**Background**

Hospitals, cold stores and pumping stations keep a standby generator. When the mains fails, one load must move from the mains to the generator, and back again later, with nobody present. They need a floor-standing automatic transfer switch panel. The maker is a switchboard builder with a sheet-metal shop.

**Goals**

- Watch both sources, start the engine by a volt-free contact, transfer the load and return it.
- Never join the two sources, and hold a locked off position that takes a padlock with an 8 mm shackle.
- Move the load from one source to the other within 3 s of the order.
- Let one person transfer by hand with all supplies dead, using no more than 150 N.
- Keep fingers off live parts while the door is open.

**Constraints**

- 400 V, 50 Hz, three phases and a full neutral, 1250 A continuous in a 40 °C room.
- Fault current 35 kA for 1 s, 73 kA peak; impulse 8 kV; type tests to IEC 60947-6-1.
- Dusty plant rooms with splashing water: IP54.
- At most 900 mm wide, 950 mm deep and 2000 mm high over everything that projects.
- At most 230 kg without cables, for a 250 kg site hoist and its slings.
- All cables enter from below: mains, generator and load, each with four 240 mm² single cores a pole, 30 mm thick, with M12 lugs up to 38 mm wide. Leave 450 mm between entry and terminals.
- Cabling and service from front and rear; the door opens at least 100 degrees.
- 200 panels a year. No more than three new moulding tools, and two fitters with a hoist for assembly.

## Design

**What the brief asks of the copper and the cabinet**

At 73 kA peak, conductors 120 mm apart push each other with 2×10⁻⁷ × 73 000² / 0.12 = 8.9 kN per metre. That sizes the bar supports. The continuous 1250 A sizes the copper and sets the heat. The 230 kg limit works against both.

**1. Two decks, one behind the other**

Four poles at 120 mm pitch leave 40 mm of air between 80 mm bars and make a deck 500 mm wide. Two decks side by side need 1000 mm, which exceeds the 900 mm limit. I stack them front to back at 90 mm pitch: mains behind, generator in front. Bridges over the top join their outgoing sides, and arched load bars bring the output down to pads at the rear. All three circuits can then be cabled from below.

**2. One shaft for both sources**

Two separately driven switches would need an interlock between two motions. One shaft with three positions, 90 degrees apart, needs none. Each deck has a cam that moves its contact carrier by 50 mm in one quarter turn and dwells in the other. While one source moves, the other stands open. Each cam runs between two rollers 122 mm apart, so it opens the contacts as positively as it closes them.

**3. A spring throws the contacts**

A motor that drove the shaft directly would turn it at 69 degrees a second. The contacts would move at about 60 mm/s, or 0.6 mm in a half-cycle, and the arc would burn on. Instead the motor winds a torsion spring while two locking bars hold the shaft. At 82 degrees of winding a cam slot in the wheel has pulled the bars, and the shaft flies. I estimate 45 ms for the 50 mm, about 11 mm per half-cycle.

The spring gives about 35 N·m when it trips (16.7 N·m/rad × 2.13 rad). The gear motor gives 13 N·m × 96/20 = 62 N·m at the wheel, about 58 after losses, a margin of 1.6. If the contacts stick, the end of the slot takes the shaft along.

**4. Sliding blades that grip harder in a fault**

Eight copper blades a pole bridge two fixed contacts, four on each face. Currents in opposite blades run the same way, so a fault pulls them together onto the contact. Disc springs press each set of two blades with 130 N. Tungsten-copper tips take the arc and lead it into steel splitters. An open pole has two gaps of 14 mm.

**5. One bar a pole**

An 80 × 10 mm bar carries 1250/800 = 1.6 A/mm². A second bar on every run would add about 32 kg and bring my estimate of 205 kg to 237 kg, over the limit. The narrowest fixed copper, the 40.5 × 10 mm contact neck, has 3.1 A/mm². Glass-polyester clamps hold the bars against the fault force: 2.8 kN on a 310 mm mains bar.

**6. Stepped cable pads**

The mains pads stand behind the generator's. I set them 80 mm lower, one full pad height, so both rows can be bolted from the door. This costs cable room at the mains: with the shaft 950 mm above the floor it would have 423 mm, 27 mm too little. The shaft therefore stands at 980 mm, which leaves 453 mm.

**7. A closed skin**

Filtered vents would need cleaning in a dusty room. The closed skin has about 5.5 m². With 450 W of loss and some 5.5 W/m²K, the air inside rises about 15 K, to 55 °C.

Posts and rails share one folded section of 1.5 mm steel. Its lips take the foam seals; its 37.5 mm notch keeps hinges, latch and edge screws outside them. The foam is squeezed from 6 to 4 mm. The few screws inside the seal enter blind bosses through sealing washers.

**8. Hand operation and locking**

A knob pulls the pinion out of mesh, and a stowed 300 mm lever turns the wheel. Tripping the spring takes 35/0.3 = 117 N, about 130 N with friction. A padlock through 10 mm holes in the position flag and a fixed lug holds off. The motor has current only while the clear flap over knob, wheel hub and flag is shut.

**9. Screens**

Clear polycarbonate screens, cable shields and one side wall enclose the live parts. The screens' 8 mm slots pass air but no finger.

**Making, at 200 a year**

- Laser and brake: frame, skin and brackets in steel. The cable rails and gland plate are aluminium, so that no steel closes round a single core.
- Compression moulding: the deck shells in BMC. One tool serves all four, because each half is the same piece turned over; most of its walls get 1 degree of draft, the narrow grooves half a degree.
- Injection moulding: the controller bezel in ABS. That makes two moulds in all.
- Sawing, bending and drilling: the copper power bars, tinned.
- Laser, then machining: deck cams, gear wheel and drive plates. Bores that set a fit are cut in one set-up.
- Turning: contact shaft from hexagon bar, hubs, rollers and the pin that winds the spring.
- Bought: gear motor, snap switches, disc springs, swing handle, hinges, lifting eyes, relays, contactor, charger, battery, fuses, terminals and fasteners.

**Assembly**

1. Weld and coat the frame; bolt on the skids, gland plate, earth bar and rails.
2. On the bench, stack the decks along the shaft, then build the drive on their near end.
3. Sling the switch in from the side, hang it by keyholes on two shoulder screws, and bolt it down.
4. Fit bars and clamps. Nut plates take the M12 bolts, so no spanner is needed between the decks.
5. Fit control plate, wiring, shields and screens.
6. Fit walls and cover, hang the equipped door, then fit roof and eyes.
7. Test insulation, earth continuity and transfer.

**Check against the brief**

- Automatic sequence and engine start: to be tested. The circuits are there, but the controller's firmware is still to be written.
- Sources never joined: not yet met. Each cam dwells while the other moves, but bent plates could leave stuck contacts closed.
- Locked off, 8 mm shackle: not yet met, for the same reason; the 10 mm holes take the shackle.
- Transfer in 3 s: 180 degrees at 69 degrees a second is 2.6 s; to be tested.
- Hand force of 150 N: about 130 N with greased contacts; to be tested. The lever has no ratchet and springs back if released. A reversible pawl must hold the drive wheel, and keep the flap from shutting while engaged. A fitted padlock must block the lever, or the pawl could hold a wound spring that throws the contacts when the padlock comes off. Until pawl and block are worked out, safe work by hand is missed.
- Finger protection: to be tested with the standard finger.
- 1250 A at 40 °C: to be tested. The blades have 2.6 A/mm², but about 4.2 over the short notches for their screws.
- Fault current, 8 kV and the IEC 60947-6-1 tests: to be tested.
- IP54: to be tested.
- Size: met, at 805 mm wide over the wall screws (limit 900), 819 mm deep over handle and cover screws (950), and 1770 mm high over the eyes (2000).
- 230 kg: estimated at 205 kg, above my own aim of 180 kg; to be weighed.
- Cables from below: met, with 48 entries for the power cores. Each face of an 80 mm pad takes two 38 mm lugs side by side, on M12 holes 40 mm apart.
- 450 mm of cable room: met, with 453 mm at the mains. The generator has 533 mm and the load more.
- Front and rear access: met for cabling, fuses and relays. Missed for worn contacts, auxiliary switches and the motor, which mean lifting the switch out through the handle side. Will the buyer keep that side free?
- Door at 100 degrees: met, with 120.
- Three moulds: met, with two.
- Two fitters and a hoist: to be tested on the first panel. Whether they can build 200 a year isn't shown; their hours on it must be counted.

The contacts must stay greased. Dry ones can stall the motor, and its full force may then bend the plates that join cam and contacts. Plates and pins must bear that force at every cam angle; steel and thickness have to be worked out.

The panel is not released until every change named above is made, every open test is passed and the buyer has agreed to keep the handle side free. None of these changes is in the model yet: it still has the plates and pins that are not sized for the motor's full force, and it lacks the pawl and the padlock's block on the lever.

design.py (build123d, millimetres) builds the pieces and their assembly, and ends with product, the parts list, where each made piece names the folder of its shop programs. Its other words: bodies: what moves as one, the first standing still; joins: how the copies of a body hold; joints: a tree, each at 0 in the pose drawn; after: joints that move first; holds_by: the pair that keeps a setting, or hand, or load; stops: copies that meet at the end of a range; loops: pins that close a linkage; couples: gears, screws, belts and cables; followers: pushed along until they touch; springs: their two ends; order: each copy with the way it comes from, and how far; show: about six seconds of the product at work; along: threaded on before the wire is fixed; window: a spring in windows of both bodies; bends: pressed aside as the other moves; yearly: how many are made in a year; spec: the ratings, loads, sizes and flows of such a product; drives: what moves each axis; tools: tool points with their payload; harnesses: wires and cables with their ends, holds and runs, cut to length. Part 1 of 6:

FILE: design.py
"""Automatic transfer switch panel, 1250 A, four poles. The rear cover faces -y, the door +y; the switch stands at 0."""

from math import acos, atan, cos, degrees, hypot, radians, sin, sqrt, tan

from build123d import *


# ---------------------------------------------------------------- cabinet
WIDTH = 800  # over the roof; the depth is the same
SHEET = 1.5  # door and frame
PANEL_T = 1.2  # cover, walls and roof
SKIN = WIDTH / 2 - 2  # the door's outer face
SKIN_IN = SKIN - SHEET  # inner faces of door, cover and walls
PANEL_OUT = SKIN_IN + PANEL_T
FOLD = 12  # folded edge of the panels
PLINTH, ROOF_UNDER, ROOF_EDGE = 100, 1716, 20
MID = (PLINTH + ROOF_UNDER) / 2
PANEL_H, PANEL_Z = 1594, 899
DOOR_H = PANEL_H - 6  # swings 4 clear of the roof's edge and 5 of the skids
WALL_W = 2 * (SKIN - FOLD - 4)
GASKET_T, GASKET_W, GASKET_GAP = 6, 12, 4  # self-adhesive strip of extra soft EPDM sponge, 15 kPa when squeezed a third
NOTCH, LIP = 37.5, 18  # the frame's W section: an open corner and two sealing lips
POST = SKIN_IN - GASKET_GAP - NOTCH  # root of the notch
POST_L = ROOF_UNDER - PLINTH - 2 * (GASKET_GAP + NOTCH)
SEAL_W, SEAL_H = 2 * POST - 8, POST_L - 8  # over a frame of four strips
RAIL_L = 2 * (POST - SHEET)
BLOCK, BLOCK_R, BLOCK_L, BLOCK_THREAD = 30, 2, 60, 26
CORNER = POST + BLOCK / 2  # eyes and skid bolts
EYE_TURN = 50  # of the two rear eyes
SKID_W, SKID_L, SKID_T, SKID_X, SKID_WEB_IN = 80, 780, 2, 357, 95
SKID_BOLTS = [(CORNER - SKID_X, s * CORNER) for s in (-1, 1)]
ANCHOR_HOLES = {18: SKID_BOLTS + [(-23, s * (CORNER - 28)) for s in (-1, 1)], 14: [(8, s * (CORNER - 42)) for s in (-1, 1)]}
COVER_SCREW_X, SCREW_PITCH = 382, 657
WALL_SCREW_Y = 369
SCREW_ZS = [MID + k * SCREW_PITCH for k in (-1, 0, 1)]
LUG_T, LUG_W = 2, 24
MIDDLE_SCREW_ZS = [MID + s * 743 for s in (-1, 1)]  # in the lower and upper edges of the cover; the walls have the same
COVER_BOSS_D, COVER_BOSS_L, COVER_BOSS_NECK, COVER_BOSS_THREAD = 20, 20, 10, 13
PANEL_HOLE = 7
WALL_STUD, DOOR_STUD, COVER_STUD = (250, 260), (-270, 310), (-60, 220)  # earth studs: along the panel, and up
FLOOR_STUDS = [(-220, -325), (-325, 280)]  # for the bonds of cover and door
LABEL_SIDE, LABEL_T, REAR_LABEL_Z, DOOR_LABEL_Z = 100, 0.2, 1214, 832
FLOOR_Z = PLINTH + GASKET_GAP + SHEET
GLAND_SIZE, GLAND_Y, GLAND_T, GLAND_RIM = (600, 560), -20, 3, 24
FLAT_GASKET_T, FLAT_GASKET_GAP = 3, 2  # foam under gland plate and bezel, squeezed a third
GLAND_STOP_D = 12  # spacers in the foam, on which the plate is screwed down
GLAND_SCREWS = [(i * (GLAND_SIZE[0] - GLAND_RIM) / 6, j * (GLAND_SIZE[1] - GLAND_RIM) / 6) for i in (-3, -1, 1, 3) for j in (-3, -1, 1, 3) if 3 in (abs(i), abs(j))]
CONTROL_ENTRIES = [(-230, 168), (-230, 224)]
GLAND_Z = FLOOR_Z + SHEET + FLAT_GASKET_GAP
EARTH_BAR, EARTH_Y = (500, 40, 5), 300
EARTH_BOSS_X, EARTH_BOSS_D, EARTH_BOSS_H = 230, 25, 35
EARTH_Z = FLOOR_Z + SHEET + EARTH_BOSS_H
BOND_XS = [-190, -165, 190]  # M6 bolts for the bonding leads
EARTH_LUG_XS = [40 * k + 20 for k in range(-3, 3)]  # for the installer's M10 lugs
SIDE_RAIL, SIDE_T, SIDE_X, SIDE_GAUGE, GRID = 30, 2, 359, 18, 25  # angles with holes at 25
RAIL_BOLT_X, RAIL_END = SIDE_X + SIDE_GAUGE, SIDE_X + SIDE_RAIL  # of the rails that lie across them

# ---------------------------------------------------------------- door
HINGE = SKIN - 6.5  # the pin stands at x = -HINGE, y = HINGE
HINGE_ZS, HINGE_H, DOOR_SWING = [MID + k * 600 for k in (-1, 0, 1)], 30, 120
STIFFENER, STIFFENER_X, STIFFENER_L, BRACE_ZS = (25, 15), 305, 1400, (230, 1330)
HANDLE_X, HANDLE_Z, HANDLE_W, HANDLE_L = 372, 982, 32, 190  # at the spindle
KEY_DROP = 155
DISH_BOSSES, DISH_BOSS_D, HANDLE_STOP_R = [(0, 0), (0, -KEY_DROP)], 22, 11.5  # threaded M22 x 1.5
LEVER_W, LEVER_PIVOT, LEVER_LIFT, HANDLE_TURN = 18, 11, 35, 90
CRANK_R, CRANK_T, CRANK_Y, CRANK_PIN_D, CRANK_SQUARE, CRANK_SINK_D = 11, 3, 390, 6, 8.1, 13
CRANK_OFF = CRANK_R * sin(radians(HANDLE_TURN / 2))
LATCH_TRAVEL = 2 * CRANK_OFF
LATCH_X, LATCH_Y, LATCH_T, LATCH_W, LATCH_L = HANDLE_X + 3, 380, 3, 15, 1260
TAB_H, TAB_GAP, TAB_DROP = 12, 3.5, 2  # from the post, and its lower edge under the keeper's middle
KEEPER, KEEPER_RAMP = (21, 9, 10), (9.5, 3.3)  # high, deep, thick; the ramp's length and draw
KEEPER_ZS = [MID + k * 200 for k in (-3, -1, 1, 3)]  # a guide holds the bar to the door beside each
CRANK_H, CRANK_PIN_L = CRANK_Y - LATCH_Y - 0.5, 4.5
GUIDE_D, GUIDE_FOOT, GUIDE_THREAD = 8, 15, 10
GUIDE_SHOULDER, GUIDE_L = SKIN_IN - LATCH_Y - 0.3, SKIN_IN - LATCH_Y + LATCH_T
LOOM_XS, LOOM_ZS = (-220, -135, -50), (1380, 1600)  # tie mounts of the two looms

# ---------------------------------------------------------------- controller, as seen from the door's side
BEZEL, BEZEL_H, BEZEL_WALL, CONTROLLER_Z = (244, 178), 9, 2.5, 1490
CUTOUT = (218, 159)
BEZEL_R, BOSS_CORE = 0.7, 8.5  # inside corners, and how deep the tall bosses are cored
KEYPAD_Z, KEYPAD_T = 7.5, 0.8
WINDOW, WINDOW_AT = (72, 41), (-22.5, 21)
WINDOW_T, WINDOW_LAP = 1, 3
KEY_D = 16
ROUND_KEYS = [(60.5, 44), (40.5, 24), (60.5, 24), (80.5, 24), (40.5, 4), (60.5, 4), (-67, -34), (-27, -34), (90, -24), (90, -44)]
SQUARE_KEYS = [(7.5, -34), (36, -34)]
LAMPS = [(-94.5, 36), (-94.5, 29), *[(-87 + 20 * k, -22.5) for k in range(5)], *[(57.5, -22 - 12 * k) for k in range(3)]]
BOARD, BOARD_R, BOARD_T, BOARD_Z = (206, 130), 2, 1.6, -2  # its front face lies behind the door's outer face
BOARD_SCREWS = [(x, y) for x in (-90, 0, 90) for y in (-58, 58)]
CASE, CASE_DEPTH, CASE_T, CASE_STUD = (234, 172), 16, 1, (-100, -35)
CASE_SCREWS = [(x, y) for x in (-98, 98) for y in (-71, 71)]
DISPLAY = (80, 54, 6.5)
TAIL_AT = (-45, 71)  # slot for the keypad's tail
SPRUE_AT, SPRUE_DS = (0, -71), (3, 4)
BUZZER_AT = (76, -42)  # as seen from behind
# pluggable terminals, as seen from behind: middle, ways, pitch
HEADERS = {"J1": ((-72, -56), 2, 5.08), "J2": ((-20, -56), 4, 5.08), "J3": ((23, -56), 5, 5.08), "J4": ((-67, 56), 4, 7.62), "J5": ((-25, 56), 4, 7.62)}
LINES = ("L1", "L2", "L3", "N")  # from the left; source A is the mains, B the generator
LINE_COLOURS = dict(zip(LINES, ("brown", "black", "grey", "blue")))
HEADER_NETS = {"J1": ["+24V", "GND"], "J2": ["K1", "K2", "K3", "K4"], "J3": ["OFF_I", "OFF_0", "OFF_II", "REMOTE", "AUTO"],
               "J4": [f"A_{line}" for line in LINES], "J5": [f"B_{line}" for line in LINES]}
KEY_NETS = ["ROW1", "ROW2", "ROW3", "ROW4", "COLUMN1", "COLUMN2", "COLUMN3"]

# ---------------------------------------------------------------- switch decks and bars
SWITCH_X, SWITCH_Z, POLE_PITCH = 120, 980, 120  # so high that the mains' cables have 453 between gland plate and pads
POLES = [(k - 1.5) * POLE_PITCH for k in range(4)]
DECK_PITCH, MAINS_Y = 90, -40
GENERATOR_Y = MAINS_Y + DECK_PITCH
DECK_YS = (MAINS_Y, GENERATOR_Y)
SHELL_H, SHELL_DEPTH, SHELL_WALL, SHELL_RIM, DRAFT = 100, 34, 4, 12, 1  # SHELL_H is half the height
CHAMBER_OFF = -22  # a chamber's middle from its pole
TIE_XS, TIE_Z = [POLES[0] - 76 + 2 * k * POLE_PITCH for k in range(3)], 76
BAR_W, BAR_T, BAR_R = 80, 10, 15  # 1.56 A a square millimetre
PAD_HOLE, PAD_PITCH = 13.5, 40  # bar end 80, DIN 43673
PAD_Z = SHELL_H + 5 + BAR_W / 2  # middle of the bolted laps
NECK, TIP_Z, RIB_Z = (-15.5, 25), 42, 64  # the fixed contact inside its chamber, and the rib that its ear lies under
ARC_TIP, LEAD_IN = (4, 36), 15  # wide and long; degrees
# Eight blades a pole. At 73 kA peak each end is pressed by 32 N of spring and 116 N of pinch against 24 N of repulsion: 0.33 V, where silver melts at 0.37.
BLADE, BLADE_BEVEL, BLADE_PITCH, STROKE = (8, 120, 7.5), 1, 8.3, 50
BLADE_PIN_D, BLADE_PIN_L, BLADE_THREAD, BLADE_SPRING_D = 6, 40, 9.5, 12.5
BLADE_SPRING_L = (BLADE_PIN_L - BAR_T) / 2 - BLADE[2]  # set by the screw's shoulder: 130 N on two blades, and 114 N when they are worn down to the web
CARRIER_H, CARRIER_T, CARRIER_WEB, SEAT_W, BLADE_HOLE = 40, 16, 8.8, 4 * BLADE_PITCH, BLADE_PIN_D + 0.2
SPLITTER, SPLITTER_XS, SPLITTER_Z = (54, 34, 1.5), [-22 - 3.5 * k for k in range(4)], 63  # all stand in the open gap
SPLITTER_GATE, SPLITTER_VEE = (30, 17), 8  # the blades' ends pass through the gate
ARC_VENT_XS, ARC_VENT_T, CHIMNEY = (-56, -45), 12, (3, 20, 12)  # beside the pad, and walled off from it
SEAM_LAP, SEAM_SPIGOT_D, SEAM_PLAY = 3, 13, 0.2  # the shells overlap between the poles and round the tie rods
BARRIER_T, BARRIER_SINK, PRONG_L, PRONG_OUT = 2, 3, 28, 12  # its foot stands in a groove of the deck
NUT_PLATE = (20, 60, 10)
PAD_STEP = 80  # the mains' cable pads stand so much lower than the generator's
FUSED_TAP, TAP_SCREW_X, TAP_FOOT = (50, 15, 16), 30, 12  # its body lies along the bar's face, left of the screw
SOURCE_BAR_L, SENSE_DROP, ARCH_Z, LOAD_SPAN, BRIDGE_SPAN = 230, 100, 210, 130, DECK_PITCH + 2 * BAR_T
SLEEVE_T, SLEEVE_GRIP, SLEEVE_L, SLEEVE_RISE = 0.5, 0.02, 42, 53  # heat-shrink sleeves; those of the arches begin so far over the laps' middles
CLAMP, CLAMP_NOTCH, CLAMP_NOTCH_W, CLAMP_DROP = (496, 25, 18), 5, BAR_W + 2 * SLEEVE_T + 0.4, 215
CLAMP_OFF = -14  # the longer end backs the screens' flanges, and carries the voltage taps
CLAMP_OUT = CLAMP[2] + BAR_T / 2 + SLEEVE_T - CLAMP_NOTCH  # from the bar's middle to the clamp's back
ROD_XS, ROD_OUT, TUBE_D = [-POLE_PITCH, 0, POLE_PITCH], 25, 20
PLATE_T = 4
BASE_Y, TOP_Y = MAINS_Y - DECK_PITCH / 2, GENERATOR_Y + DECK_PITCH / 2  # the stack of decks
MOUNT_Y, STRAP_Y = BASE_Y - PLATE_T, TOP_Y + PLATE_T
ANGLE, ANGLE_T, ANGLE_GAUGE, ANGLE_BOLT_Y = 45, 2.5, 25, -4.5 * GRID  # the switch rails
MOUNT_RISE = 40
MOUNT_ZS = [SWITCH_Z - CLAMP_DROP, SWITCH_Z + MOUNT_RISE]
HANGER_XS, HANGER_D, HANGER_L, HANGER_THREAD, HANGER_HEAD, HANGER_DROP = (-190, 318), 8, 5, 9, (13, 3.1), 8  # the switch hangs on two shoulder screws while it is bolted on

# ---------------------------------------------------------------- cable room and screens
# The installer lands four single cores of 240 mm2 on each pad, two a face, with narrow-palm switchgear lugs up to 38 wide; they draw off the switch's heat.
CABLE_YS = (MAINS_Y - 2 * BAR_T - LOAD_SPAN, MAINS_Y - BAR_T, GENERATOR_Y + BAR_T)  # the pads of load, mains and generator
CABLE_D, CABLE_SPREAD, ENTRY_PITCH = 30, 36, 55
POWER_ENTRIES = [((i + 0.5) * ENTRY_PITCH, y + s * ENTRY_PITCH / 2 - GLAND_Y) for i in range(-3, 5) for y in CABLE_YS for s in (-1, 1)]
EARTH_ENTRIES = [((i + 0.5) * ENTRY_PITCH, 190) for i in range(-3, 3)]  # two protective conductors for each circuit, before the earth bar
CABLE_RAIL, CABLE_RAIL_Z, CABLE_RAIL_BOLT = (40, 30), 400, 7.5
CABLE_RAIL_YS = [(k + 0.5) * GRID - CABLE_RAIL_BOLT for k in (-10, -5, 0, 6)]  # one on each side of every row of cables
CLEAT_SLOT, CLEAT_DROP, CLEAT_XS = 12, 18, [SWITCH_X + pole + 30 * k for pole in POLES for k in (-1, 0, 1)]
CLEAT_ANGLE_L = 460
SCREEN_T, SCREEN_XS, SCREEN_HOOD = 2, (-270, 270), 230
SCREEN_INS = (CABLE_RAIL_YS[0] - CABLE_RAIL[0] / 2, CABLE_RAIL_YS[-1] + CABLE_RAIL[0] / 2)  # their inner faces lie on the outer cable rails
SCREEN_GAP, TAPS_D = 3, 12  # round the drive, the rails and the bundle of voltage taps
VENT, VENT_PITCH, VENT_COUNT = (100, 8), 20, 24  # too narrow for a finger, IP2X
REAR_VENT_ZS, FRONT_VENT_ZS = (-475, 180), (-475, 0)  # before the arc vents the operator's side is closed
STAY_YS, STAY_SCREW_YS, STAY_SCREW_Z, STAY_FOOT, STAY_RIM = (-120, 108), (-106, -70), 246, 20, 18
SHIELD_XS, SHIELD_SCREW_XS, SHIELD_SEAM, SHIELD_LIP = (SCREEN_XS[0] + SCREEN_GAP, 246), (-200, 200), 2, 25
SHIELD_YS = (SCREEN_INS[0], *CABLE_YS, SCREEN_INS[1])  # the four shields meet in the rows of cables
GUSSET_YS = [GRID * round(y / GRID) for y in SCREEN_INS]  # between two holes of the side rails
SCREEN_GROWTH = 3  # slots let the warm sheets grow
HOOD_REST_L, PILLAR_HEX = 30, 17

# ---------------------------------------------------------------- drive
DRIVE_X, STEP = -250, 90
DRIVE_XS, DRIVE_ZS = (-105, 102), (-105, 148)  # the plates' edges from the shaft
PILLAR, PLATE_SPACER_D, SPIGOT_D, SPIGOT_L = 16, 15, 11, 3
PILLARS = [(x, z) for x in (DRIVE_XS[0] + 10, DRIVE_XS[1] - 10) for z in (DRIVE_ZS[0] + PILLAR / 2, DRIVE_ZS[1] - PILLAR / 2)]
DRIVE_MOUNTS = [(-75, MOUNT_RISE), (80, MOUNT_RISE), (80, -CLAMP_DROP)]
HEX, JOURNAL, HUB_D, STEM_D, RUN_PLAY = 19, 16, 30, 25, 0.05
HEX_HOLE, SLEEVE_BORE = HEX + 0.1, 22  # of what turns with the shaft, and of what only spaces it
SHAFT_SEAT, HUB_SEAT, STEM_SEAT, BUSH_OVER = 22, 34, 28, 0.05  # the bushes are sold so much over their H7 seats
BUSH_PLAY, END_PLAY = 0.2, 0.4  # the polymer bushes keep 0.14 when pressed in; along the shaft, at each face of cams and hub
FLAG_T, FLAG_FLATS, FLAG_THREAD = 6, 10, 14
CAM_R, CAM_T, CAM_PLAY, ROLLER_D, SPACER_D = 36, 6, 0.1, 12, 27
CAM_FIXINGS = [(-46, 46), (14, -14)]  # tooling holes
ROLLER_XS, TONGUE, TONGUE_PINS, YOKE_PIN_D = (0, -2 * CAM_R - STROKE), (16, 62), (31, 50), 6  # along the yoke
ROLLER_BORE, ROLLER_L, YOKE_PIN_L = YOKE_PIN_D + 0.03, CAM_T + 0.4, 14
YOKE_T, YOKE_GAP = 3, CAM_T + 0.6
DRUM_D, DRUM_NECK, DRUM_FLANGE_D, DRUM_FLANGE_T = 46, 3.6, 60, 3
FLYWHEEL_D, FLYWHEEL_T, FLYWHEEL_WINDOW_DS, SPOKE_W = 170, 10, (64, 130), 18  # the pair has 0.01 kg m2
SLIP_D, SLIP_T, SLIP_SPRING_L, SLIP_HEX_L, SLIP_BORE = 60, 4, 8, 44, 22.5  # four stacks of 970 N: greased, it slips at about 26 N m
SLIP_BOLTS = [(38 * i, 38 * j) for i, j in ((1, 0), (0, 1), (-1, 0), (0, -1))]
SHAFT_Y = BASE_Y + 3  # the hexagon's rear shoulder
ARM_Y, ARM_T, ARM_W, ARM_R = 146, 20, 40, 76  # the y of the drive's pieces is that of their front faces
LOCK_Y, ARM_SCREW_L = ARM_Y - ARM_T / 2, 10
INDEX_Y, WHEEL_Y, FRONT_Y, FLAG_Y = LOCK_Y + PLATE_T / 2, 158, 181, 228
PILLAR_L = INDEX_Y - PLATE_T - BASE_Y
CASE_SCREW_INS = (35, PILLAR_L - 35)
LOCK_D, LOCK_SEAT, LOCK_HEEL, LOCK_TIP, LOCK_PIN_R, LOCK_TRAVEL = 12, 14, 38, 83, 62, 8
LOCK_OFFS = (-7.5, 7.5)  # two locking bars side by side
LOCK_REAMED, LOCK_POCKET, RELEASE_PIN_D = 28, 11.8, 6
RELEASE_ROLLER, RELEASE_FLANGE = (9, 8.6), (14, 1.2)  # across, long
LOCK_COIL_D, LOCK_WIRE, LOCK_TURNS, LOCK_FREE = 10, 1.1, 8, 32
RAMP = (44, 84)  # degrees from the slot's middle: a slope of 11 degrees, which frees the shaft at 82 degrees of winding
DOG = 92  # degrees of winding at which the slot's end takes the shaft along
LOCK_FLATS, LOCK_FLATS_L, NOTCH_PLAY = 10, 9, 0.6
POSITIONS = [180 + k * STEP for k in (-1, 0, 1)]  # where arm, flag and signal cam point at I, 0 and II
PIN_D, ARM_PIN_R, WHEEL_PIN_R = 12, 40, 60
WHEEL_PIN_L, WHEEL_PIN_SEAT, WHEEL_PIN_OVER, WHEEL_PIN_ROOT, WHEEL_PIN_COLLAR = 99, 24, 0.05, 1.5, (27, 2)  # its ground foot is pressed in, H7/u6
ARM_PIN_Y, RELEASE_PIN_Y = ARM_Y - 2, WHEEL_Y - 3
COIL_R, COIL_WIRE, COIL_TURNS, COIL_PITCH, COIL_FREE = 29, 7, 8, 7.1, 40  # 16.7 N m a radian: preloaded to 12 N m, 35 when it trips
COIL_L, LEG_R, LEG_END = (COIL_TURNS + 1) * COIL_PITCH, (PIN_D + COIL_WIRE) / 2, WHEEL_PIN_R + 8
COIL_Y = ARM_Y - ARM_T - 1
MODULE, BACKLASH, WHEEL_TEETH, PINION_TEETH, WHEEL_T, PINION_T = 2, 0.1, 96, 20, 10, 12.5
MOTOR_RISE = MODULE * (WHEEL_TEETH + PINION_TEETH) / 2
MOTOR_D, MOTOR_L, MOTOR_PILOT, MOTOR_PCD, MOTOR_SHAFT_D, MOTOR_SHAFT_L = 52, 175, 28, 42, 12, 40
KEYWAY_W, KEYWAY_R, KEYWAY_L, KNOB_SEAT = 4.06, 7.8, 24, 17  # for a key 4 x 4, DIN 6885
PINION_Y, KNOB_Y, DETENT_Y, CLUTCH_TRAVEL, KNOB_H = 147, 215, 207, 16, 31
KNOB_PIN_D, KNOB_PIN_L, KNOB_PIN_IN = 3, 24, KNOB_Y - DETENT_Y + CLUTCH_TRAVEL / 2  # between the two grooves
HUB_FLANGE, HUB_FLANGE_D, HUB_PCD, HUB_SQUARE, HUB_SQUARE_L, HUB_Y = 6, 60, 46, 24, 12, 206  # on the square, the hand lever swings 6 over the front plate's screws
SIGNAL_R, SIGNAL_T, SIGNAL_LIFT, AUX_R = 26, 6, 2.3, 41
AUX_HOLES = [(-5.15, -11.1), (5.15, 11.1)]
AUX_T, AUX_TRAVEL = 10, 1.8  # such a switch trips within 1.2, and bears 1 more
AUX_NOSE = AUX_R - SIGNAL_R - SIGNAL_LIFT  # from a switch's middle to its pressed plunger
WIRE_EXIT = (-55, MOTOR_RISE)
PADLOCK_R, PADLOCK_D, PADLOCK_RIM = 36, 10, 10
PADLOCK_LUG_T, PADLOCK_LUG_W, PADLOCK_LUG_REACH = 5, 50, 20
STOW_X, STOW_ZS, STOW_JAW, HAND_LEVER_T = -76, (-60, 60), 105, 6
HAND_LEVER_L = 300  # from the jaw to the knob: about 130 N winds and trips the spring
TICK, TICK_R = (10, 2, 0.5), 92  # long, wide, deep
DETENT_SCREWS = [(28, MOTOR_RISE - 5), (28, MOTOR_RISE + 5)]
DETENT_T, DETENT_FREE = 0.6, 2
DRIVE_CASE_T = 1
FLAP, FLAP_Y, FLAP_TOP, FLAP_SWING = (124, 212, 62), 250, DRIVE_ZS[1] + DRIVE_CASE_T, 90  # the clear guard over flag, hub and clutch knob
FLAP_Z = FLAP_TOP - FLAP[1] / 2
FLAP_PIN_Y, FLAP_PIN_RISE, FLAP_LEAF = 185, 5, (50, 25, 3)  # its hinge
FLAP_LEAF_HOLES = [(s * 15, 17) for s in (-1, 1)]
FLAP_POST_D, FLAP_THREAD, STRIKER_D, STRIKER_L, STRIKER_NOSE = 14, 12, 8, 17, 6
FEELER_L, STRIKER_FOOT = FLAP_Y - SCREEN_T - FLAG_Y - 2, FLAP_Y - SCREEN_T - FRONT_Y
STRIKER_X = 42
GUARD_SWITCH_X, GUARD_WIRES = STRIKER_X + STRIKER_D / 2 + AUX_NOSE, (70, 112)

# ---------------------------------------------------------------- control plate, on the hinge side's wall
CONTROL, CONTROL_Y, CONTROL_Z = 440, 4.5 * GRID, 1420
CONTROL_BOLTS = [(x, y) for x in (-8 * GRID, 8 * GRID) for y in (-205, 202)]
LOOM_FLANGE, LOOM_EXIT = 45, 28  # the flange toward the door, and the height of its two grommets
DIN_L, DIN_H, ROW_PITCH, ROW_X = 350, 7.5, 180, -20
DUCT_L, DUCT_W, DUCT_H, DUCT_PITCH = 385, 25, 40, 20
FIXING_XS, FIXING_SEAT = (-150, 0, 150), 1  # rails and ducts are so thick under their screws
RISER_Y, RISER_Z, RISER_L = -7.5 * GRID, 1060, 625
RISER_FIXINGS = [z + ANGLE_GAUGE - ANGLE_T - SIDE_GAUGE - RISER_Z for z in MOUNT_ZS] + [CONTROL_Z + CONTROL_BOLTS[0][1] - RISER_Z]
TIE_PITCH = 135
POST_TIE_ZS, RAIL_TIE_XS, RAIL_TIE_Z = [215 + TIE_PITCH * k for k in range(8)], (-205, -275), MOUNT_ZS[0] - 8
BACK_TIES, FRONT_TIE, PILLAR_TIE_INS = [(-90, -35, 0), (-90, 65, 0), (15, MOTOR_RISE, 90)], (88, 50), (60, 150)
FLOOR_TIE, CLAMP_TIE_X = (-290, 335), CLAMP_OFF - CLAMP[0] / 2 + 10
# units on the rails: width, height, depth at the terminals, depth over the nose, terminals above and below
DEVICES = {"End stop": (8, 46, 28, 0, 0), "Battery": (110, 100, 44, 75, 2), "Charger": (70, 90, 44, 100, 4), "Supply contactor": (35, 85, 44, 60, 4), "Relay": (17.5, 85, 44, 60, 3),
           "Fuse holder": (17.5, 80, 44, 62, 1), "Neutral link": (17.5, 80, 44, 62, 1), "Terminal": (6.2, 48, 40, 0, 1), "Earth terminal": (6.2, 48, 40, 0, 1),
           "Motor fuse": (6.2, 48, 40, 62, 1), "Field fuse": (6.2, 48, 40, 62, 1)}
DEVICE_GAP, CLAMP_SINK = 0.1, 14
# OFF I, OFF 0 and OFF II carry 24 V until the switch stands in that position; AUTO while the guard flap is shut
TERMINALS = ["M+", "M-", "OFF_I", "OFF_0", "OFF_II", "AUTO", "MOTOR", *["+24V"] * 5, *["GND"] * 4, "REMOTE", "START_NC", "START", "START_NO", "ALARM", "ALARM_NO", "PE", "PE", "FIELD"]
TERMINAL_KINDS = [{"MOTOR": "Motor fuse", "FIELD": "Field fuse", "PE": "Earth terminal"}.get(net, "Terminal") for net in TERMINALS]
ROW_START = -151  # along the rails

# ---------------------------------------------------------------- fasteners
ACROSS_FLATS = {4: 7, 5: 8, 6: 10, 8: 13, 12: 18, 22: 27}
HEAD_H = {6: 4, 8: 5.3, 12: 7.5}
NUT_H = {4: 3.2, 5: 5.1, 6: 5.2, 8: 6.8, 12: 10.8, 22: 5}
CLEAR = {3: 3.4, 4: 4.5, 5: 5.5, 6: 6.6, 8: 9, 10: 11, 12: 13.5}
CLOSE_M8 = 8.4  # fine clearance hole, ISO 273
PITCH = {3: 0.5, 4: 0.7, 5: 0.8, 6: 1, 8: 1.25, 12: 1.75, 22: 1.5}
TAP_DRILL = {3: 2.5, 4: 3.3, 5: 4.2, 6: 5, 8: 6.8, 12: 10.2}
BLIND_M8 = 20  # length of thread in bosses and pillars
GLAND_HOLE = {20: 20.3, 40: 40.3}  # for metric glands and grommets, EN 62444
CLINCH_HOLE = {4: 5.4, 6: 8.7}
WELD_NUT_HOLE, WELD_NUT_H = 10.5, 6.5  # DIN 929 M8
WASHER_T, FLAP_WASHER_T, AUX_WASHER_T, GUIDE_WASHER_T = 1.6, 0.8, 0.5, 2  # flat washers; the first are those of M6 and M8
DISC_WASHER_T, SKID_WASHER_T, ROD_WASHER_T, CONTACT_WASHER_T, WAVE_WASHER_T = 3, 1.6, 2, 1.4, 0.5  # sprung washers, pressed flat
STUD_L, STUD_FLANGE = 16, 0.8  # weld studs
RING_T = 1  # of a wire's ring lug
PRESS, WIDE_PRESS = 0.02, 0.03  # holes for dowel pins are reamed so much under size: to 6 mm, and above

ON = (Align.CENTER, Align.CENTER, Align.MIN)
UNDER = (Align.CENTER, Align.CENTER, Align.MAX)
CUT = Mode.SUBTRACT


# ================================================================ sketches and features that many pieces share
def polar(r, angle):
    return (r * cos(radians(angle)), r * sin(radians(angle)))


def strip(path, t, r):
    """Section of bent sheet: t thick about the middle line path, with the inside radius r."""
    points = [Vector(p) for p in path]
    ways = [(b - a).normalized() for a, b in zip(points, points[1:])]
    corners = []
    for side in (1, -1):
        row = []
        for p, a, b in zip(points, ways[:1] + ways, ways + ways[-1:]):
            out = Vector(-a.Y - b.Y, a.X + b.X) / (1 + a.dot(b))
            turn = a.cross(b).Z * side
            row.append((p + out * side * t / 2, 0 if abs(turn) < 1e-6 else r if turn > 0 else r + t))
        corners += row[::-side]
    with BuildSketch() as section:
        Polygon(*[(p.X, p.Y) for p, _ in corners], align=None)
        for p, radius in corners:
            if radius:
                fillet(section.vertices().sort_by_distance(p)[0], radius)
    return section.sketch


def outline(points):
    """A polygon that faces +z."""
    area = sum(a[0] * b[1] - a[1] * b[0] for a, b in zip(points, [*points[1:], points[0]]))
    with BuildSketch() as sketch:
        Polygon(*(points if area > 0 else points[::-1]), align=None)
    return sketch.sketch


def patch(xs, ys, r=0):
    """A rectangle between two x and two y, with the corner radius r."""
    with BuildSketch() as sketch:
        with Locations((sum(xs) / 2, sum(ys) / 2)):
            Rectangle(abs(xs[1] - xs[0]), abs(ys[1] - ys[0]))
        if r:
            fillet(sketch.vertices(), r)
    return sketch.sketch


def pads(places, w, h, r=0):
    with BuildSketch() as sketch:
        with Locations(*places):
            RectangleRounded(w, h, r) if r else Rectangle(w, h)
    return sketch.sketch


def pad(w, h, r=0):
    return pads([(0, 0)], w, h, r)


def discs(places, d):
    with BuildSketch() as sketch:
        with Locations(*places):
            Circle(d / 2)
    return sketch.sketch


def disc(d):
    return discs([(0, 0)], d)


def slots(places, between, d, turn=0):
    with BuildSketch() as sketch:
        with Locations(*places):
            SlotCenterToCenter(between, d, rotation=turn)
    return sketch.sketch


def hexagon(flats):
    with BuildSketch() as sketch:
        RegularPolygon(flats / 2, 6, major_radius=False)
    return sketch.sketch


def gear(teeth, turn=0):
    """Involute spur gear, 20 degrees; a tooth points along x before the turn."""
    pitch = MODULE * teeth / 2
    base, tip, root = pitch * cos(radians(20)), pitch + MODULE, pitch - 1.25 * MODULE
    involute = lambda r: degrees(tan(acos(base / r)) - acos(base / r))
    half = lambda r: 90 / teeth - degrees(BACKLASH / 2 / pitch) + involute(pitch) - involute(max(r, base))
    radii = (max(base, root), pitch, tip)
    with BuildSketch() as sketch:
        with BuildLine():
            for k in range(teeth):
                a = turn + 360 * k / teeth
                for side in (-1, 1):
                    ThreePointArc(*[polar(r, a + side * half(r)) for r in radii])
                    if root < base:
                        Line(polar(root, a + side * half(root)), polar(base, a + side * half(root)))
                Line(polar(tip, a - half(tip)), polar(tip, a + half(tip)))
                Line(polar(root, a + half(root)), polar(root, a + 360 / teeth - half(root)))
        make_face()
    return sketch.sketch


def profile(points):
    """Half section (r, z) of a turned piece."""
    return Plane.XZ * outline(points)


def at_z(z, sketch):
    return Pos(0, 0, z) * sketch


def pierce(sketch):
    """Cuts the sketch right through the piece that is being built."""
    extrude(sketch, 1000, both=True, mode=CUT)


def blind_thread(d, length, z=0, way=-1):
    """Cuts a tapped hole from the face at z into the piece that is being built; the drill goes three pitches deeper."""
    core, deep = TAP_DRILL[d] / 2, length + 3 * PITCH[d]
    section = [(0, 0), (d / 2, 0), (d / 2, length), (core, length), (core, deep), (0, deep + core * tan(radians(31)))]
    revolve(profile([(r, z + way * depth) for r, depth in section]), Axis.Z, mode=CUT)


def tray(w, h, depth, t):
    """Sheet with four folded edges toward -z and relieved corners; its outer face lies on z = 0."""
    with BuildPart() as piece:
        for plane, across, along in ((Plane.XZ, w, h), (Plane.YZ, h, w)):
            edge = (across - t) / 2
            extrude(plane * strip([(-edge, -depth), (-edge, -t / 2), (edge, -t / 2), (edge, -depth)], t, t), along / 2 - 2 * t - 0.5, both=True)
            extrude(plane * pads([(s * edge, -depth / 2 - t) for s in (-1, 1)], t, depth - 2 * t), along / 2 - t - 0.3, both=True)
    return piece.part


def tube(outer, inner, length):
    with BuildPart() as piece:
        Cylinder(outer / 2, length, align=ON)
        pierce(disc(inner))
    return piece.part


def edges_at(piece, z):
    return piece.edges().filter_by_position(Axis.Z, z - 0.01, z + 0.01)


def ring_gasket(w, h, wide, t):
    with BuildPart() as piece:
        extrude(pad(w, h, 6), t)
        pierce(pad(w - 2 * wide, h - 2 * wide, 2))
    return piece.part


# ================================================================ standard parts
def hex_bolt(d, length):
    with BuildPart() as piece:
        extrude(hexagon(ACROSS_FLATS[d]), HEAD_H[d])
        Cylinder(d / 2, length, align=UNDER)
    return piece.part


def hex_nut(d):
    with BuildPart() as piece:
        extrude(hexagon(ACROSS_FLATS[d]), NUT_H[d])
        pierce(disc(d))
    return piece.part


def lock_nut_m8():
    with BuildPart() as piece:
        add(hex_nut(8))
        add(tube(12, 8, 9.2))
    return piece.part


def make_weld_nut():
    with BuildPart() as piece:
        extrude(hexagon(14), WELD_NUT_H)
        Cylinder(WELD_NUT_HOLE / 2 - 0.1, 0.9, align=UNDER)
        pierce(disc(8))
    return piece.part


def washer_m8():
    return tube(16, CLOSE_M8, WASHER_T)


def cap_screw(d, length):
    head, key = {3: (5.5, 2.5), 5: (8.5, 4), 6: (10, 5), 8: (13, 6)}[d]
    with BuildPart() as piece:
        Cylinder(head / 2, d, align=ON)
        Cylinder(d / 2, length, align=UNDER)
        extrude(at_z(d, hexagon(key)), -0.55 * d, mode=CUT)
    return piece.part


def make_blade_screw():
    """Shoulder screw ISO 7379."""
    with BuildPart() as piece:
        Cylinder(5, 4.5, align=ON)
        Cylinder(BLADE_PIN_D / 2, BLADE_PIN_L, align=UNDER)
        Cylinder(2.5, BLADE_PIN_L + BLADE_THREAD, align=UNDER)
        extrude(at_z(4.5, hexagon(3)), -2.5, mode=CUT)
    return piece.part


def make_hanger_screw():
    """Shoulder screw DIN 923; z = 0 is the shoulder's seat."""
    top = HANGER_L + HANGER_HEAD[1]
    with BuildPart() as piece:
        Cylinder(3, HANGER_THREAD, align=UNDER)
        Cylinder(HANGER_D / 2, HANGER_L, align=ON)
        extrude(at_z(HANGER_L, disc(HANGER_HEAD[0])), HANGER_HEAD[1])
        extrude(at_z(top, pad(HANGER_HEAD[0], 1.6)), -1.6, mode=CUT)
    return piece.part


def button_screw(d, length):
    head, key = {5: (9.5, 3), 6: (10.5, 4), 8: (14, 5)}[d]
    high = 0.55 * d
    with BuildPart() as piece:
        with BuildSketch(Plane.XZ):
            with BuildLine():
                Polyline((0.6 * key, high), (0, high), (0, -length), (d / 2, -length), (d / 2, 0), (head / 2, 0), (head / 2, 0.5))
                RadiusArc((0.6 * key, high), (head / 2, 0.5), d)
            make_face()
        revolve(axis=Axis.Z)
        extrude(at_z(high, hexagon(key)), -0.35 * d, mode=CUT)
    return piece.part


def pan_screw(d, length):
    head, high = {3: (5.6, 2.4), 3.5: (6.6, 2.9), 4: (8, 3.1), 6: (12, 4.6)}[d]
    with BuildPart() as piece:
        Cylinder(head / 2, high, align=ON)
        fillet(piece.edges().sort_by(Axis.Z)[-1], high / 2)
        Cylinder(d / 2, length, align=UNDER)
        for w, h in ((d, d / 5), (d / 5, d)):
            extrude(at_z(high, pad(w, h)), -high / 2, mode=CUT)
    return piece.part


def make_arm_screw():
    """Set screw ISO 4026 M6 x 10."""
    with BuildPart() as piece:
        add(rod(6, ARM_SCREW_L))
        chamfer(piece.edges().sort_by(Axis.Z)[0], 1)
        extrude(hexagon(3), -3.5, mode=CUT)
    return piece.part


def clinch_nut(d):
    body, high = {4: (7.9, 2), 6: (11, 4)}[d]
    with BuildPart() as piece:
        Cylinder(body / 2, high, align=ON)
        Cylinder(CLINCH_HOLE[d] / 2, 0.9, align=UNDER)
        pierce(disc(d))
    return piece.part


def pin(d, length):
    with BuildPart() as piece:
        Cylinder(d / 2, length, align=ON)
        chamfer(piece.edges().sort_by(Axis.Z)[-1], 0.5)
    return piece.part


def rod(d, length):
    with BuildPart() as piece:
        Cylinder(d / 2, length, align=UNDER)
    return piece.part


def flanged_bush(bore, seat, length, flange, flange_t):
    """The flange stands on z = 0."""
    with BuildPart() as piece:
        Cylinder(flange / 2, flange_t, align=ON)
        Cylinder((seat + BUSH_OVER) / 2, length - flange_t, align=UNDER)
        pierce(disc(bore))
    return piece.part


def grommet(size, t):
    """Closed membrane grommet for a metric gland hole; the installer pierces it."""
    seat, lip = GLAND_HOLE[size] / 2, size / 2 + 3
    with BuildPart() as piece:
        revolve(profile([(0, 4), (lip - 3, 4), (lip, 0), (seat, 0), (seat, -t), (seat + 0.8, -t), (seat - 1, -t - 3), (seat - 3, -t - 3), (seat - 3, 2.5), (0, 2.5)]), Axis.Z)
    return piece.part


def make_tie_mount():
    with BuildPart() as piece:
        extrude(pad(19, 19, 2), 1.5)
        extrude(pad(6, 10), 5)
        pierce(Plane.YZ * patch((-2.5, 2.5), (1.5, 3.5)))
    return piece.part


def pierced_grommet(t, bore):
    with BuildPart() as piece:
        add(grommet(20, t))
        pierce(disc(bore))
    return piece.part


def make_lifting_eye():
    """DIN 580 M12."""
    with BuildPart() as piece:
        with Locations(Location((0, 0, 26), (90, 0, 90))):
            Torus(21, 6)
        split(bisect_by=Plane.XY.offset(1))
        revolve(profile([(0, -20.5), (6, -20.5), (6, 0), (15, 0), (15, 4), (11, 9), (0, 9)]), Axis.Z)
    return piece.part


def make_earth_stud():
    with BuildPart() as piece:
        add(pin(6, STUD_L))
        Cylinder(3.75, STUD_FLANGE, align=ON)
    return piece.part


def make_knurled_nut():
    with BuildPart() as piece:
        revolve(profile([(3, 0), (6, 0), (6, 7.8), (12, 7.8), (12, 13.8), (3, 13.8)]), Axis.Z)
    return piece.part


# ================================================================ frame and base
def frame_section():
    """The W section, about the root of its notch."""
    web, face = -SHEET / 2, NOTCH - SHEET / 2
    return strip([(-LIP, face), (web, face), (web, web), (face, web), (face, -LIP)], SHEET, SHEET)


def make_post():
    with BuildPart() as piece:
        extrude(frame_section(), POST_L / 2, both=True)
    return piece.part


def make_frame_rail():
    """One lip butts between the posts' lips; the other is mitred to the next rail's."""
    bend = 2 * SHEET
    with BuildPart() as piece:
        extrude(frame_section(), RAIL_L / 2, both=True)
        for s in (-1, 1):
            extrude(at_z(s * (POST - LIP), patch((NOTCH - bend, NOTCH), (-LIP, 0))), s * LIP, mode=CUT)
            mitre = [(-LIP, s * (POST - LIP)), (-bend, s * (POST - bend)), (0, s * (POST - bend)), (0, s * POST), (-LIP, s * POST)]
            extrude(Plane.XZ.offset(-NOTCH) * outline(mitre), bend, mode=CUT)
    return piece.part


def make_corner_block():
    with BuildPart() as piece:
        extrude(pad(BLOCK, BLOCK, BLOCK_R), -BLOCK_L)
        blind_thread(12, BLOCK_THREAD)
    return piece.part


def panel_lug(reach):
    """Angle in the post's notch: the panel is screwed down on it, which limits the squeeze of the gasket."""
    with BuildPart() as piece:
        extrude(Plane.XZ * strip([(LUG_T / 2, -24), (LUG_T / 2, -LUG_T / 2), (reach + 9.5, -LUG_T / 2)], LUG_T, LUG_T), LUG_W / 2, both=True)
        pierce(discs([(reach, 0)], CLINCH_HOLE[6]))
    return piece.part


def make_cover_lug():
    return panel_lug(COVER_SCREW_X - POST)


def make_wall_lug():
    return panel_lug(WALL_SCREW_Y - POST)


def make_cover_boss():
    """Welded behind a rail's lip. Cover or wall is screwed down on its neck, and the blind thread keeps the cabinet tight."""
    with BuildPart() as piece:
        Cylinder(COVER_BOSS_NECK / 2, COVER_BOSS_L, align=UNDER)
        extrude(at_z(-COVER_BOSS_L, disc(COVER_BOSS_D)), COVER_BOSS_L - GASKET_GAP - SHEET)
        blind_thread(6, COVER_BOSS_THREAD)
    return piece.part


def make_side_rail():
    row = [(k + 0.5) * GRID for k in range(-13, 13)]
    with BuildPart() as piece:
        extrude(Plane.XZ * strip([(SIDE_T / 2, -SIDE_RAIL), (SIDE_T / 2, -SIDE_T / 2), (SIDE_RAIL, -SIDE_T / 2)], SIDE_T, SIDE_T), RAIL_L / 2, both=True)
        pierce(discs([(SIDE_GAUGE, y) for y in row], CLEAR[8]))
        pierce(Plane.YZ * discs([(y, -SIDE_GAUGE) for y in row], CLEAR[8]))
    return piece.part


def make_rail_gusset():
    """Welded into a side rail where that passes through a screen, so that no finger gets along it."""
    with BuildPart() as piece:
        extrude(Plane.XZ * patch((SIDE_T, SIDE_RAIL), (-SIDE_RAIL, -SIDE_T)), SIDE_T / 2, both=True)
        corners = piece.edges().filter_by(Axis.Y).sort_by_distance((0, 0, 0))
        chamfer([corners[0], corners[-1]], 4)
    return piece.part


def make_switch_rail():
    """An angle whose upper leg lies on the side rails; the other hangs down between them, at y = 0."""
    rods = [SWITCH_X + x for x in ROD_XS]
    mounts = [DRIVE_X + x for x, _ in DRIVE_MOUNTS[:2]] + [SWITCH_X + TIE_XS[2]]
    with BuildPart() as piece:
        extrude(Plane.YZ * strip([(-ANGLE, -ANGLE_T / 2), (-ANGLE_T / 2, -ANGLE_T / 2), (-ANGLE_T / 2, -ANGLE)], ANGLE_T, ANGLE_T), RAIL_END, both=True)
        for s in (-1, 1):
            pierce(patch((s * (SIDE_X - 2), s * SKIN), (-3 * ANGLE_T, 1)))
        pierce(discs([(x, ANGLE_BOLT_Y - MOUNT_Y) for x in (-RAIL_BOLT_X, *rods, *CLEAT_XS[1::3], RAIL_BOLT_X)], CLEAR[8]))
        pierce(Plane.XZ * discs([(x, -ANGLE_GAUGE) for x in rods + mounts], CLEAR[8]))
        pierce(Plane.XZ * discs([(x, -ANGLE_GAUGE) for x in HANGER_XS], CLEAR[6]))
    return piece.part


def make_cleat_angle():
    """About its row of bolts on the lower switch rail. The load's cables lie on its upright leg and are cleated to it, halfway up to their pads."""
    face = CABLE_YS[0] + (CABLE_SPREAD + CABLE_D) / 2 + ANGLE_T / 2 - ANGLE_BOLT_Y
    with BuildPart() as piece:
        extrude(Plane.YZ * strip([(face, CABLE_RAIL[1]), (face, ANGLE_T / 2), (12, ANGLE_T / 2)], ANGLE_T, ANGLE_T), CLEAT_ANGLE_L / 2, both=True)
        pierce(discs([(pole, 0) for pole in POLES], CLEAR[8]))
        pierce(Plane.XZ * slots([(x - SWITCH_X, CLEAT_DROP) for x in CLEAT_XS], CLEAT_SLOT, CLEAR[8]))
    return piece.part


def make_cable_rail():
    """A channel whose web runs on over the side rails. The cables are cleated or lashed to its legs, which takes their weight and their fault forces off the bars."""
    (wide, deep), t = CABLE_RAIL, ANGLE_T
    edge, end = (wide - t) / 2, SIDE_X - 2
    with BuildPart() as piece:
        extrude(Plane.YZ * strip([(-edge, -deep), (-edge, -t / 2), (edge, -t / 2), (edge, -deep)], t, t), end, both=True)
        extrude(pad(2 * RAIL_END, wide - 5 * t), -t)
        for s in (-1, 1):
            extrude(patch((s * (end + 2 * t), s * RAIL_END), (-wide / 2, wide / 2), 3), -t)
            pierce(discs([(s * RAIL_BOLT_X, CABLE_RAIL_BOLT)], CLEAR[8]))
        pierce(discs([(SWITCH_X + x, 0) for x in SHIELD_SCREW_XS], CLINCH_HOLE[6]))
        pierce(Plane.XZ * discs([(SWITCH_X + x, -CLEAT_DROP) for x in ROD_XS[::2]], CLINCH_HOLE[6]))
        pierce(Plane.XZ * slots([(x, -CLEAT_DROP) for x in CLEAT_XS], CLEAT_SLOT, CLEAR[8]))
    return piece.part


def make_floor():
    with BuildPart() as piece:
        extrude(pad(2 * POST - 10, 2 * POST - 10, 3), SHEET)
        pierce(pads([(0, GLAND_Y)], GLAND_SIZE[0] - 2 * GLAND_RIM, GLAND_SIZE[1] - 2 * GLAND_RIM, 6))
        pierce(discs([(x, GLAND_Y + y) for x, y in GLAND_SCREWS], CLINCH_HOLE[6]))
    return piece.part


def make_gland_gasket():
    with BuildPart() as piece:
        add(ring_gasket(*GLAND_SIZE, GLAND_RIM, FLAT_GASKET_T))
        pierce(discs(GLAND_SCREWS, GLAND_STOP_D + 0.5))
    return piece.part


def make_gland_plate():
    """Aluminium, so that no steel closes round a single core. Gland holes M40 and M20."""
    with BuildPart() as piece:
        extrude(pad(*GLAND_SIZE, 6), GLAND_T)
        pierce(discs(GLAND_SCREWS, CLEAR[6]))
        pierce(discs(POWER_ENTRIES + EARTH_ENTRIES, GLAND_HOLE[40]))
        pierce(discs(CONTROL_ENTRIES, GLAND_HOLE[20]))
    return piece.part


def make_skid():
    """+x is its outer side."""
    with BuildPart() as piece:
        extrude(Plane.XZ * pad(SKID_W, PLINTH, 2 * SKID_T), SKID_L / 2, both=True)
        pierce(Plane.XZ * pad(SKID_W - 2 * SKID_T, PLINTH - 2 * SKID_T, SKID_T))
        extrude(discs(SKID_BOLTS, CLEAR[12]), PLINTH, mode=CUT)
        for d, places in ANCHOR_HOLES.items():
            extrude(discs(places, d), -PLINTH, mode=CUT)
    return piece.part


def make_skid_web():
    with BuildPart() as piece:
        extrude(pad(SKID_W - 2 * SKID_T, PLINTH - 2 * SKID_T), SKID_T)
        chamfer(piece.edges().filter_by(Axis.Z), 6)
    return piece.part


def make_earth_boss():
    with BuildPart() as piece:
        Cylinder(EARTH_BOSS_D / 2, EARTH_BOSS_H, align=UNDER)
        blind_thread(8, BLIND_M8)
    return piece.part


def make_earth_bar():
    with BuildPart() as piece:
        Box(*EARTH_BAR, align=ON)
        pierce(discs([(s * EARTH_BOSS_X, 0) for s in (-1, 1)], CLEAR[8]))
        pierce(discs([(x, 0) for x in EARTH_LUG_XS], CLEAR[10]))
        pierce(discs([(x, 0) for x in BOND_XS], CLEAR[6]))
    return piece.part


# ================================================================ skin
def make_roof():
    with BuildPart() as piece:
        add(tray(WIDTH, WIDTH, ROOF_EDGE, PANEL_T))
        pierce(discs([(i * CORNER, j * CORNER) for i in (-1, 1) for j in (-1, 1)], CLEAR[12]))
    return piece.part


def make_rear_cover():
    with BuildPart() as piece:
        add(tray(2 * SKIN, PANEL_H, FOLD, PANEL_T))
        pierce(discs([(s * COVER_SCREW_X, z - PANEL_Z) for s in (-1, 1) for z in SCREW_ZS], PANEL_HOLE))
        pierce(discs([(0, z - PANEL_Z) for z in MIDDLE_SCREW_ZS], PANEL_HOLE))
    return piece.part


def make_side_wall():
    with BuildPart() as piece:
        add(tray(WALL_W, PANEL_H, FOLD, PANEL_T))
        pierce(discs([(s * WALL_SCREW_Y, z - PANEL_Z) for s in (-1, 1) for z in SCREW_ZS], PANEL_HOLE))
        pierce(discs([(0, z - PANEL_Z) for z in MIDDLE_SCREW_ZS], PANEL_HOLE))
    return piece.part

def gasket_strip(over):
    """One side of a sealing frame, drawn free; its end butts on the next strip's side."""
    with BuildPart() as piece:
        Box(over - GASKET_W, GASKET_W, GASKET_T, align=UNDER)
    return piece.part


def make_upright_gasket():
    return gasket_strip(SEAL_H)


def make_cross_gasket():
    return gasket_strip(SEAL_W)


def make_warning_label():
    with BuildPart() as piece:
        with BuildSketch() as sketch:
            RegularPolygon(LABEL_SIDE / sqrt(3), 3, rotation=90)
            fillet(sketch.vertices(), 3)
        extrude(amount=LABEL_T)
    return piece.part


# ================================================================ door
def make_door():
    """As seen from outside: the handle is at its -x."""
    x, y = -HANDLE_X, HANDLE_Z - PANEL_Z
    with BuildPart() as piece:
        add(tray(2 * SKIN, DOOR_H, FOLD, SHEET))
        pierce(pads([(0, CONTROLLER_Z - PANEL_Z)], *CUTOUT, 2))
        pierce(Pos(x, y) * discs(DISH_BOSSES, DISH_BOSS_D + 0.5))
    return piece.part


def door_channel(length):
    edge = (STIFFENER[0] - SHEET) / 2
    with BuildPart() as piece:
        extrude(Plane.XZ * strip([(-edge, STIFFENER[1]), (-edge, SHEET / 2), (edge, SHEET / 2), (edge, STIFFENER[1])], SHEET, SHEET), length / 2, both=True)
    return piece.part


def make_door_stiffener():
    return door_channel(STIFFENER_L)


def make_door_brace():
    return door_channel(2 * STIFFENER_X - STIFFENER[0] - 2)


def make_hinge_leaf():
    """The frame's half, about its pin. The door's folded edge meets the arm when it is wide open; the roof's edge keeps the door on the pins."""
    reach = HINGE - POST
    with BuildPart() as piece:
        extrude(strip([(0, 0.5), (reach - 2, 0.5), (reach - 2, -26)], 4, 1), -HINGE_H)
        Cylinder(4.5, HINGE_H, align=UNDER)
        add(pin(5.4, 20))
    return piece.part


def make_hinge_knuckle():
    to_door = SKIN_IN - HINGE
    with BuildPart() as piece:
        Cylinder(4.5, HINGE_H, align=ON)
        extrude(at_z(1, patch((0, 24), (to_door - 2.5, to_door))), HINGE_H - 1)
        Cylinder(2.75, 22, align=ON, mode=CUT)
    return piece.part


def make_handle_dish():
    """About the spindle, on the door's outer face. The handle's own quarter-turn stop is drawn as a pin in a slot"""
    with BuildPart() as piece:
        extrude(slots([(0, (HANDLE_W - HANDLE_L) / 2)], HANDLE_L - HANDLE_W, HANDLE_W, 90), 12)
        fillet(piece.edges().group_by(Axis.Z)[-1], 3)
        extrude(at_z(3, disc(HANDLE_W + 1)), 12, mode=CUT)
        extrude(at_z(4, patch((-LEVER_W / 2 - 0.3, LEVER_W / 2 + 0.3), (12 - KEY_DROP, 0), 3)), 12, mode=CUT)
        extrude(discs(DISH_BOSSES, DISH_BOSS_D), CRANK_Y + 0.1 - SKIN)
        extrude(discs([(0, -KEY_DROP)], 17), 14)
        extrude(at_z(14, pads([(0, -KEY_DROP)], 9, 2)), -5, mode=CUT)
        pierce(disc(14.1))
        with BuildSketch():
            with BuildLine(mode=Mode.PRIVATE) as track:
                CenterArc((0, 0), HANDLE_STOP_R, 45, HANDLE_TURN)
            SlotArc(track.edge(), 4.1)
        extrude(amount=3, mode=CUT)
    return piece.part


def make_handle_spindle():
    with BuildPart() as piece:
        extrude(at_z(3, disc(HANDLE_W)), 14)
        fillet(piece.edges().sort_by(Axis.Z)[-1], 3)
        extrude(at_z(4, pad(LEVER_W + 0.2, HANDLE_W)), 14, mode=CUT)
        extrude(Plane.YZ * discs([(0, LEVER_PIVOT)], 5), LEVER_W / 2 + 1, both=True)
        Cylinder(7, SKIN - CRANK_Y, align=UNDER)
        Cylinder(7, 3, align=ON)
        extrude(at_z(3, discs([polar(HANDLE_STOP_R, 45)], 4)), -2.5)
        extrude(Rot(0, 0, 45) * pad(8, 8), CRANK_Y - CRANK_T - SKIN)
        extrude(at_z(1, disc(6)), -20, mode=CUT)
    return piece.part


def make_handle_lever():
    """About its pivot. The heel meets the spindle when the lever has swung out."""
    heel = Vector(polar(7, LEVER_LIFT - 90))
    toe = heel + Vector(polar(13, LEVER_LIFT))
    end = 14 - KEY_DROP
    with BuildPart() as piece:
        extrude(Plane.YZ * outline([(end, 7), (end, -1), (end + 18, -7), (0, -7), (heel.X, heel.Y), (toe.X, toe.Y), (toe.X, 7)]), LEVER_W / 2, both=True)
        fillet(piece.edges().group_by(Axis.Z)[-1], 3)
        extrude(Plane.YZ * disc(13.9), LEVER_W / 2 - 3, both=True)
        pierce(Plane.YZ * disc(5.1))
    return piece.part


def make_latch_crank():
    """In one piece with its pin; the screw's head is sunk, so that the bar runs close over it."""
    with BuildPart() as piece:
        extrude(slots([(CRANK_R / 4, 0)], CRANK_R / 2, 18), CRANK_H)
        extrude(discs([(CRANK_R, 0)], CRANK_PIN_D), CRANK_H + CRANK_PIN_L)
        extrude(at_z(CRANK_T, disc(CRANK_SINK_D)), CRANK_H, mode=CUT)
        pierce(pad(CRANK_SQUARE, CRANK_SQUARE))
    return piece.part


def make_latch_bar():
    """Four tabs ride down the keepers' ramps, which draws the door in; the crank's pin runs in the fork."""
    fork, tabs = HANDLE_Z - CRANK_OFF - MID, (POST + TAB_GAP - LATCH_X, 0)
    with BuildPart() as piece:
        extrude(pad(LATCH_W, LATCH_L, 2), LATCH_T)
        for z in KEEPER_ZS:
            extrude(patch(tabs, (z - MID - TAB_DROP, z - MID - TAB_DROP + TAB_H), 1), LATCH_T)
        extrude(patch(tabs, (fork - 15, fork + 15), 2), LATCH_T)
        pierce(slots([(HANDLE_X - LATCH_X + 0.5 - CRANK_OFF - LATCH_W / 2, fork)], LATCH_W, CRANK_PIN_D + 0.3))
        pierce(slots([(0, z - MID - LATCH_TRAVEL / 2) for z in KEEPER_ZS], LATCH_TRAVEL + 3, GUIDE_D + 0.6, 90))
    return piece.part
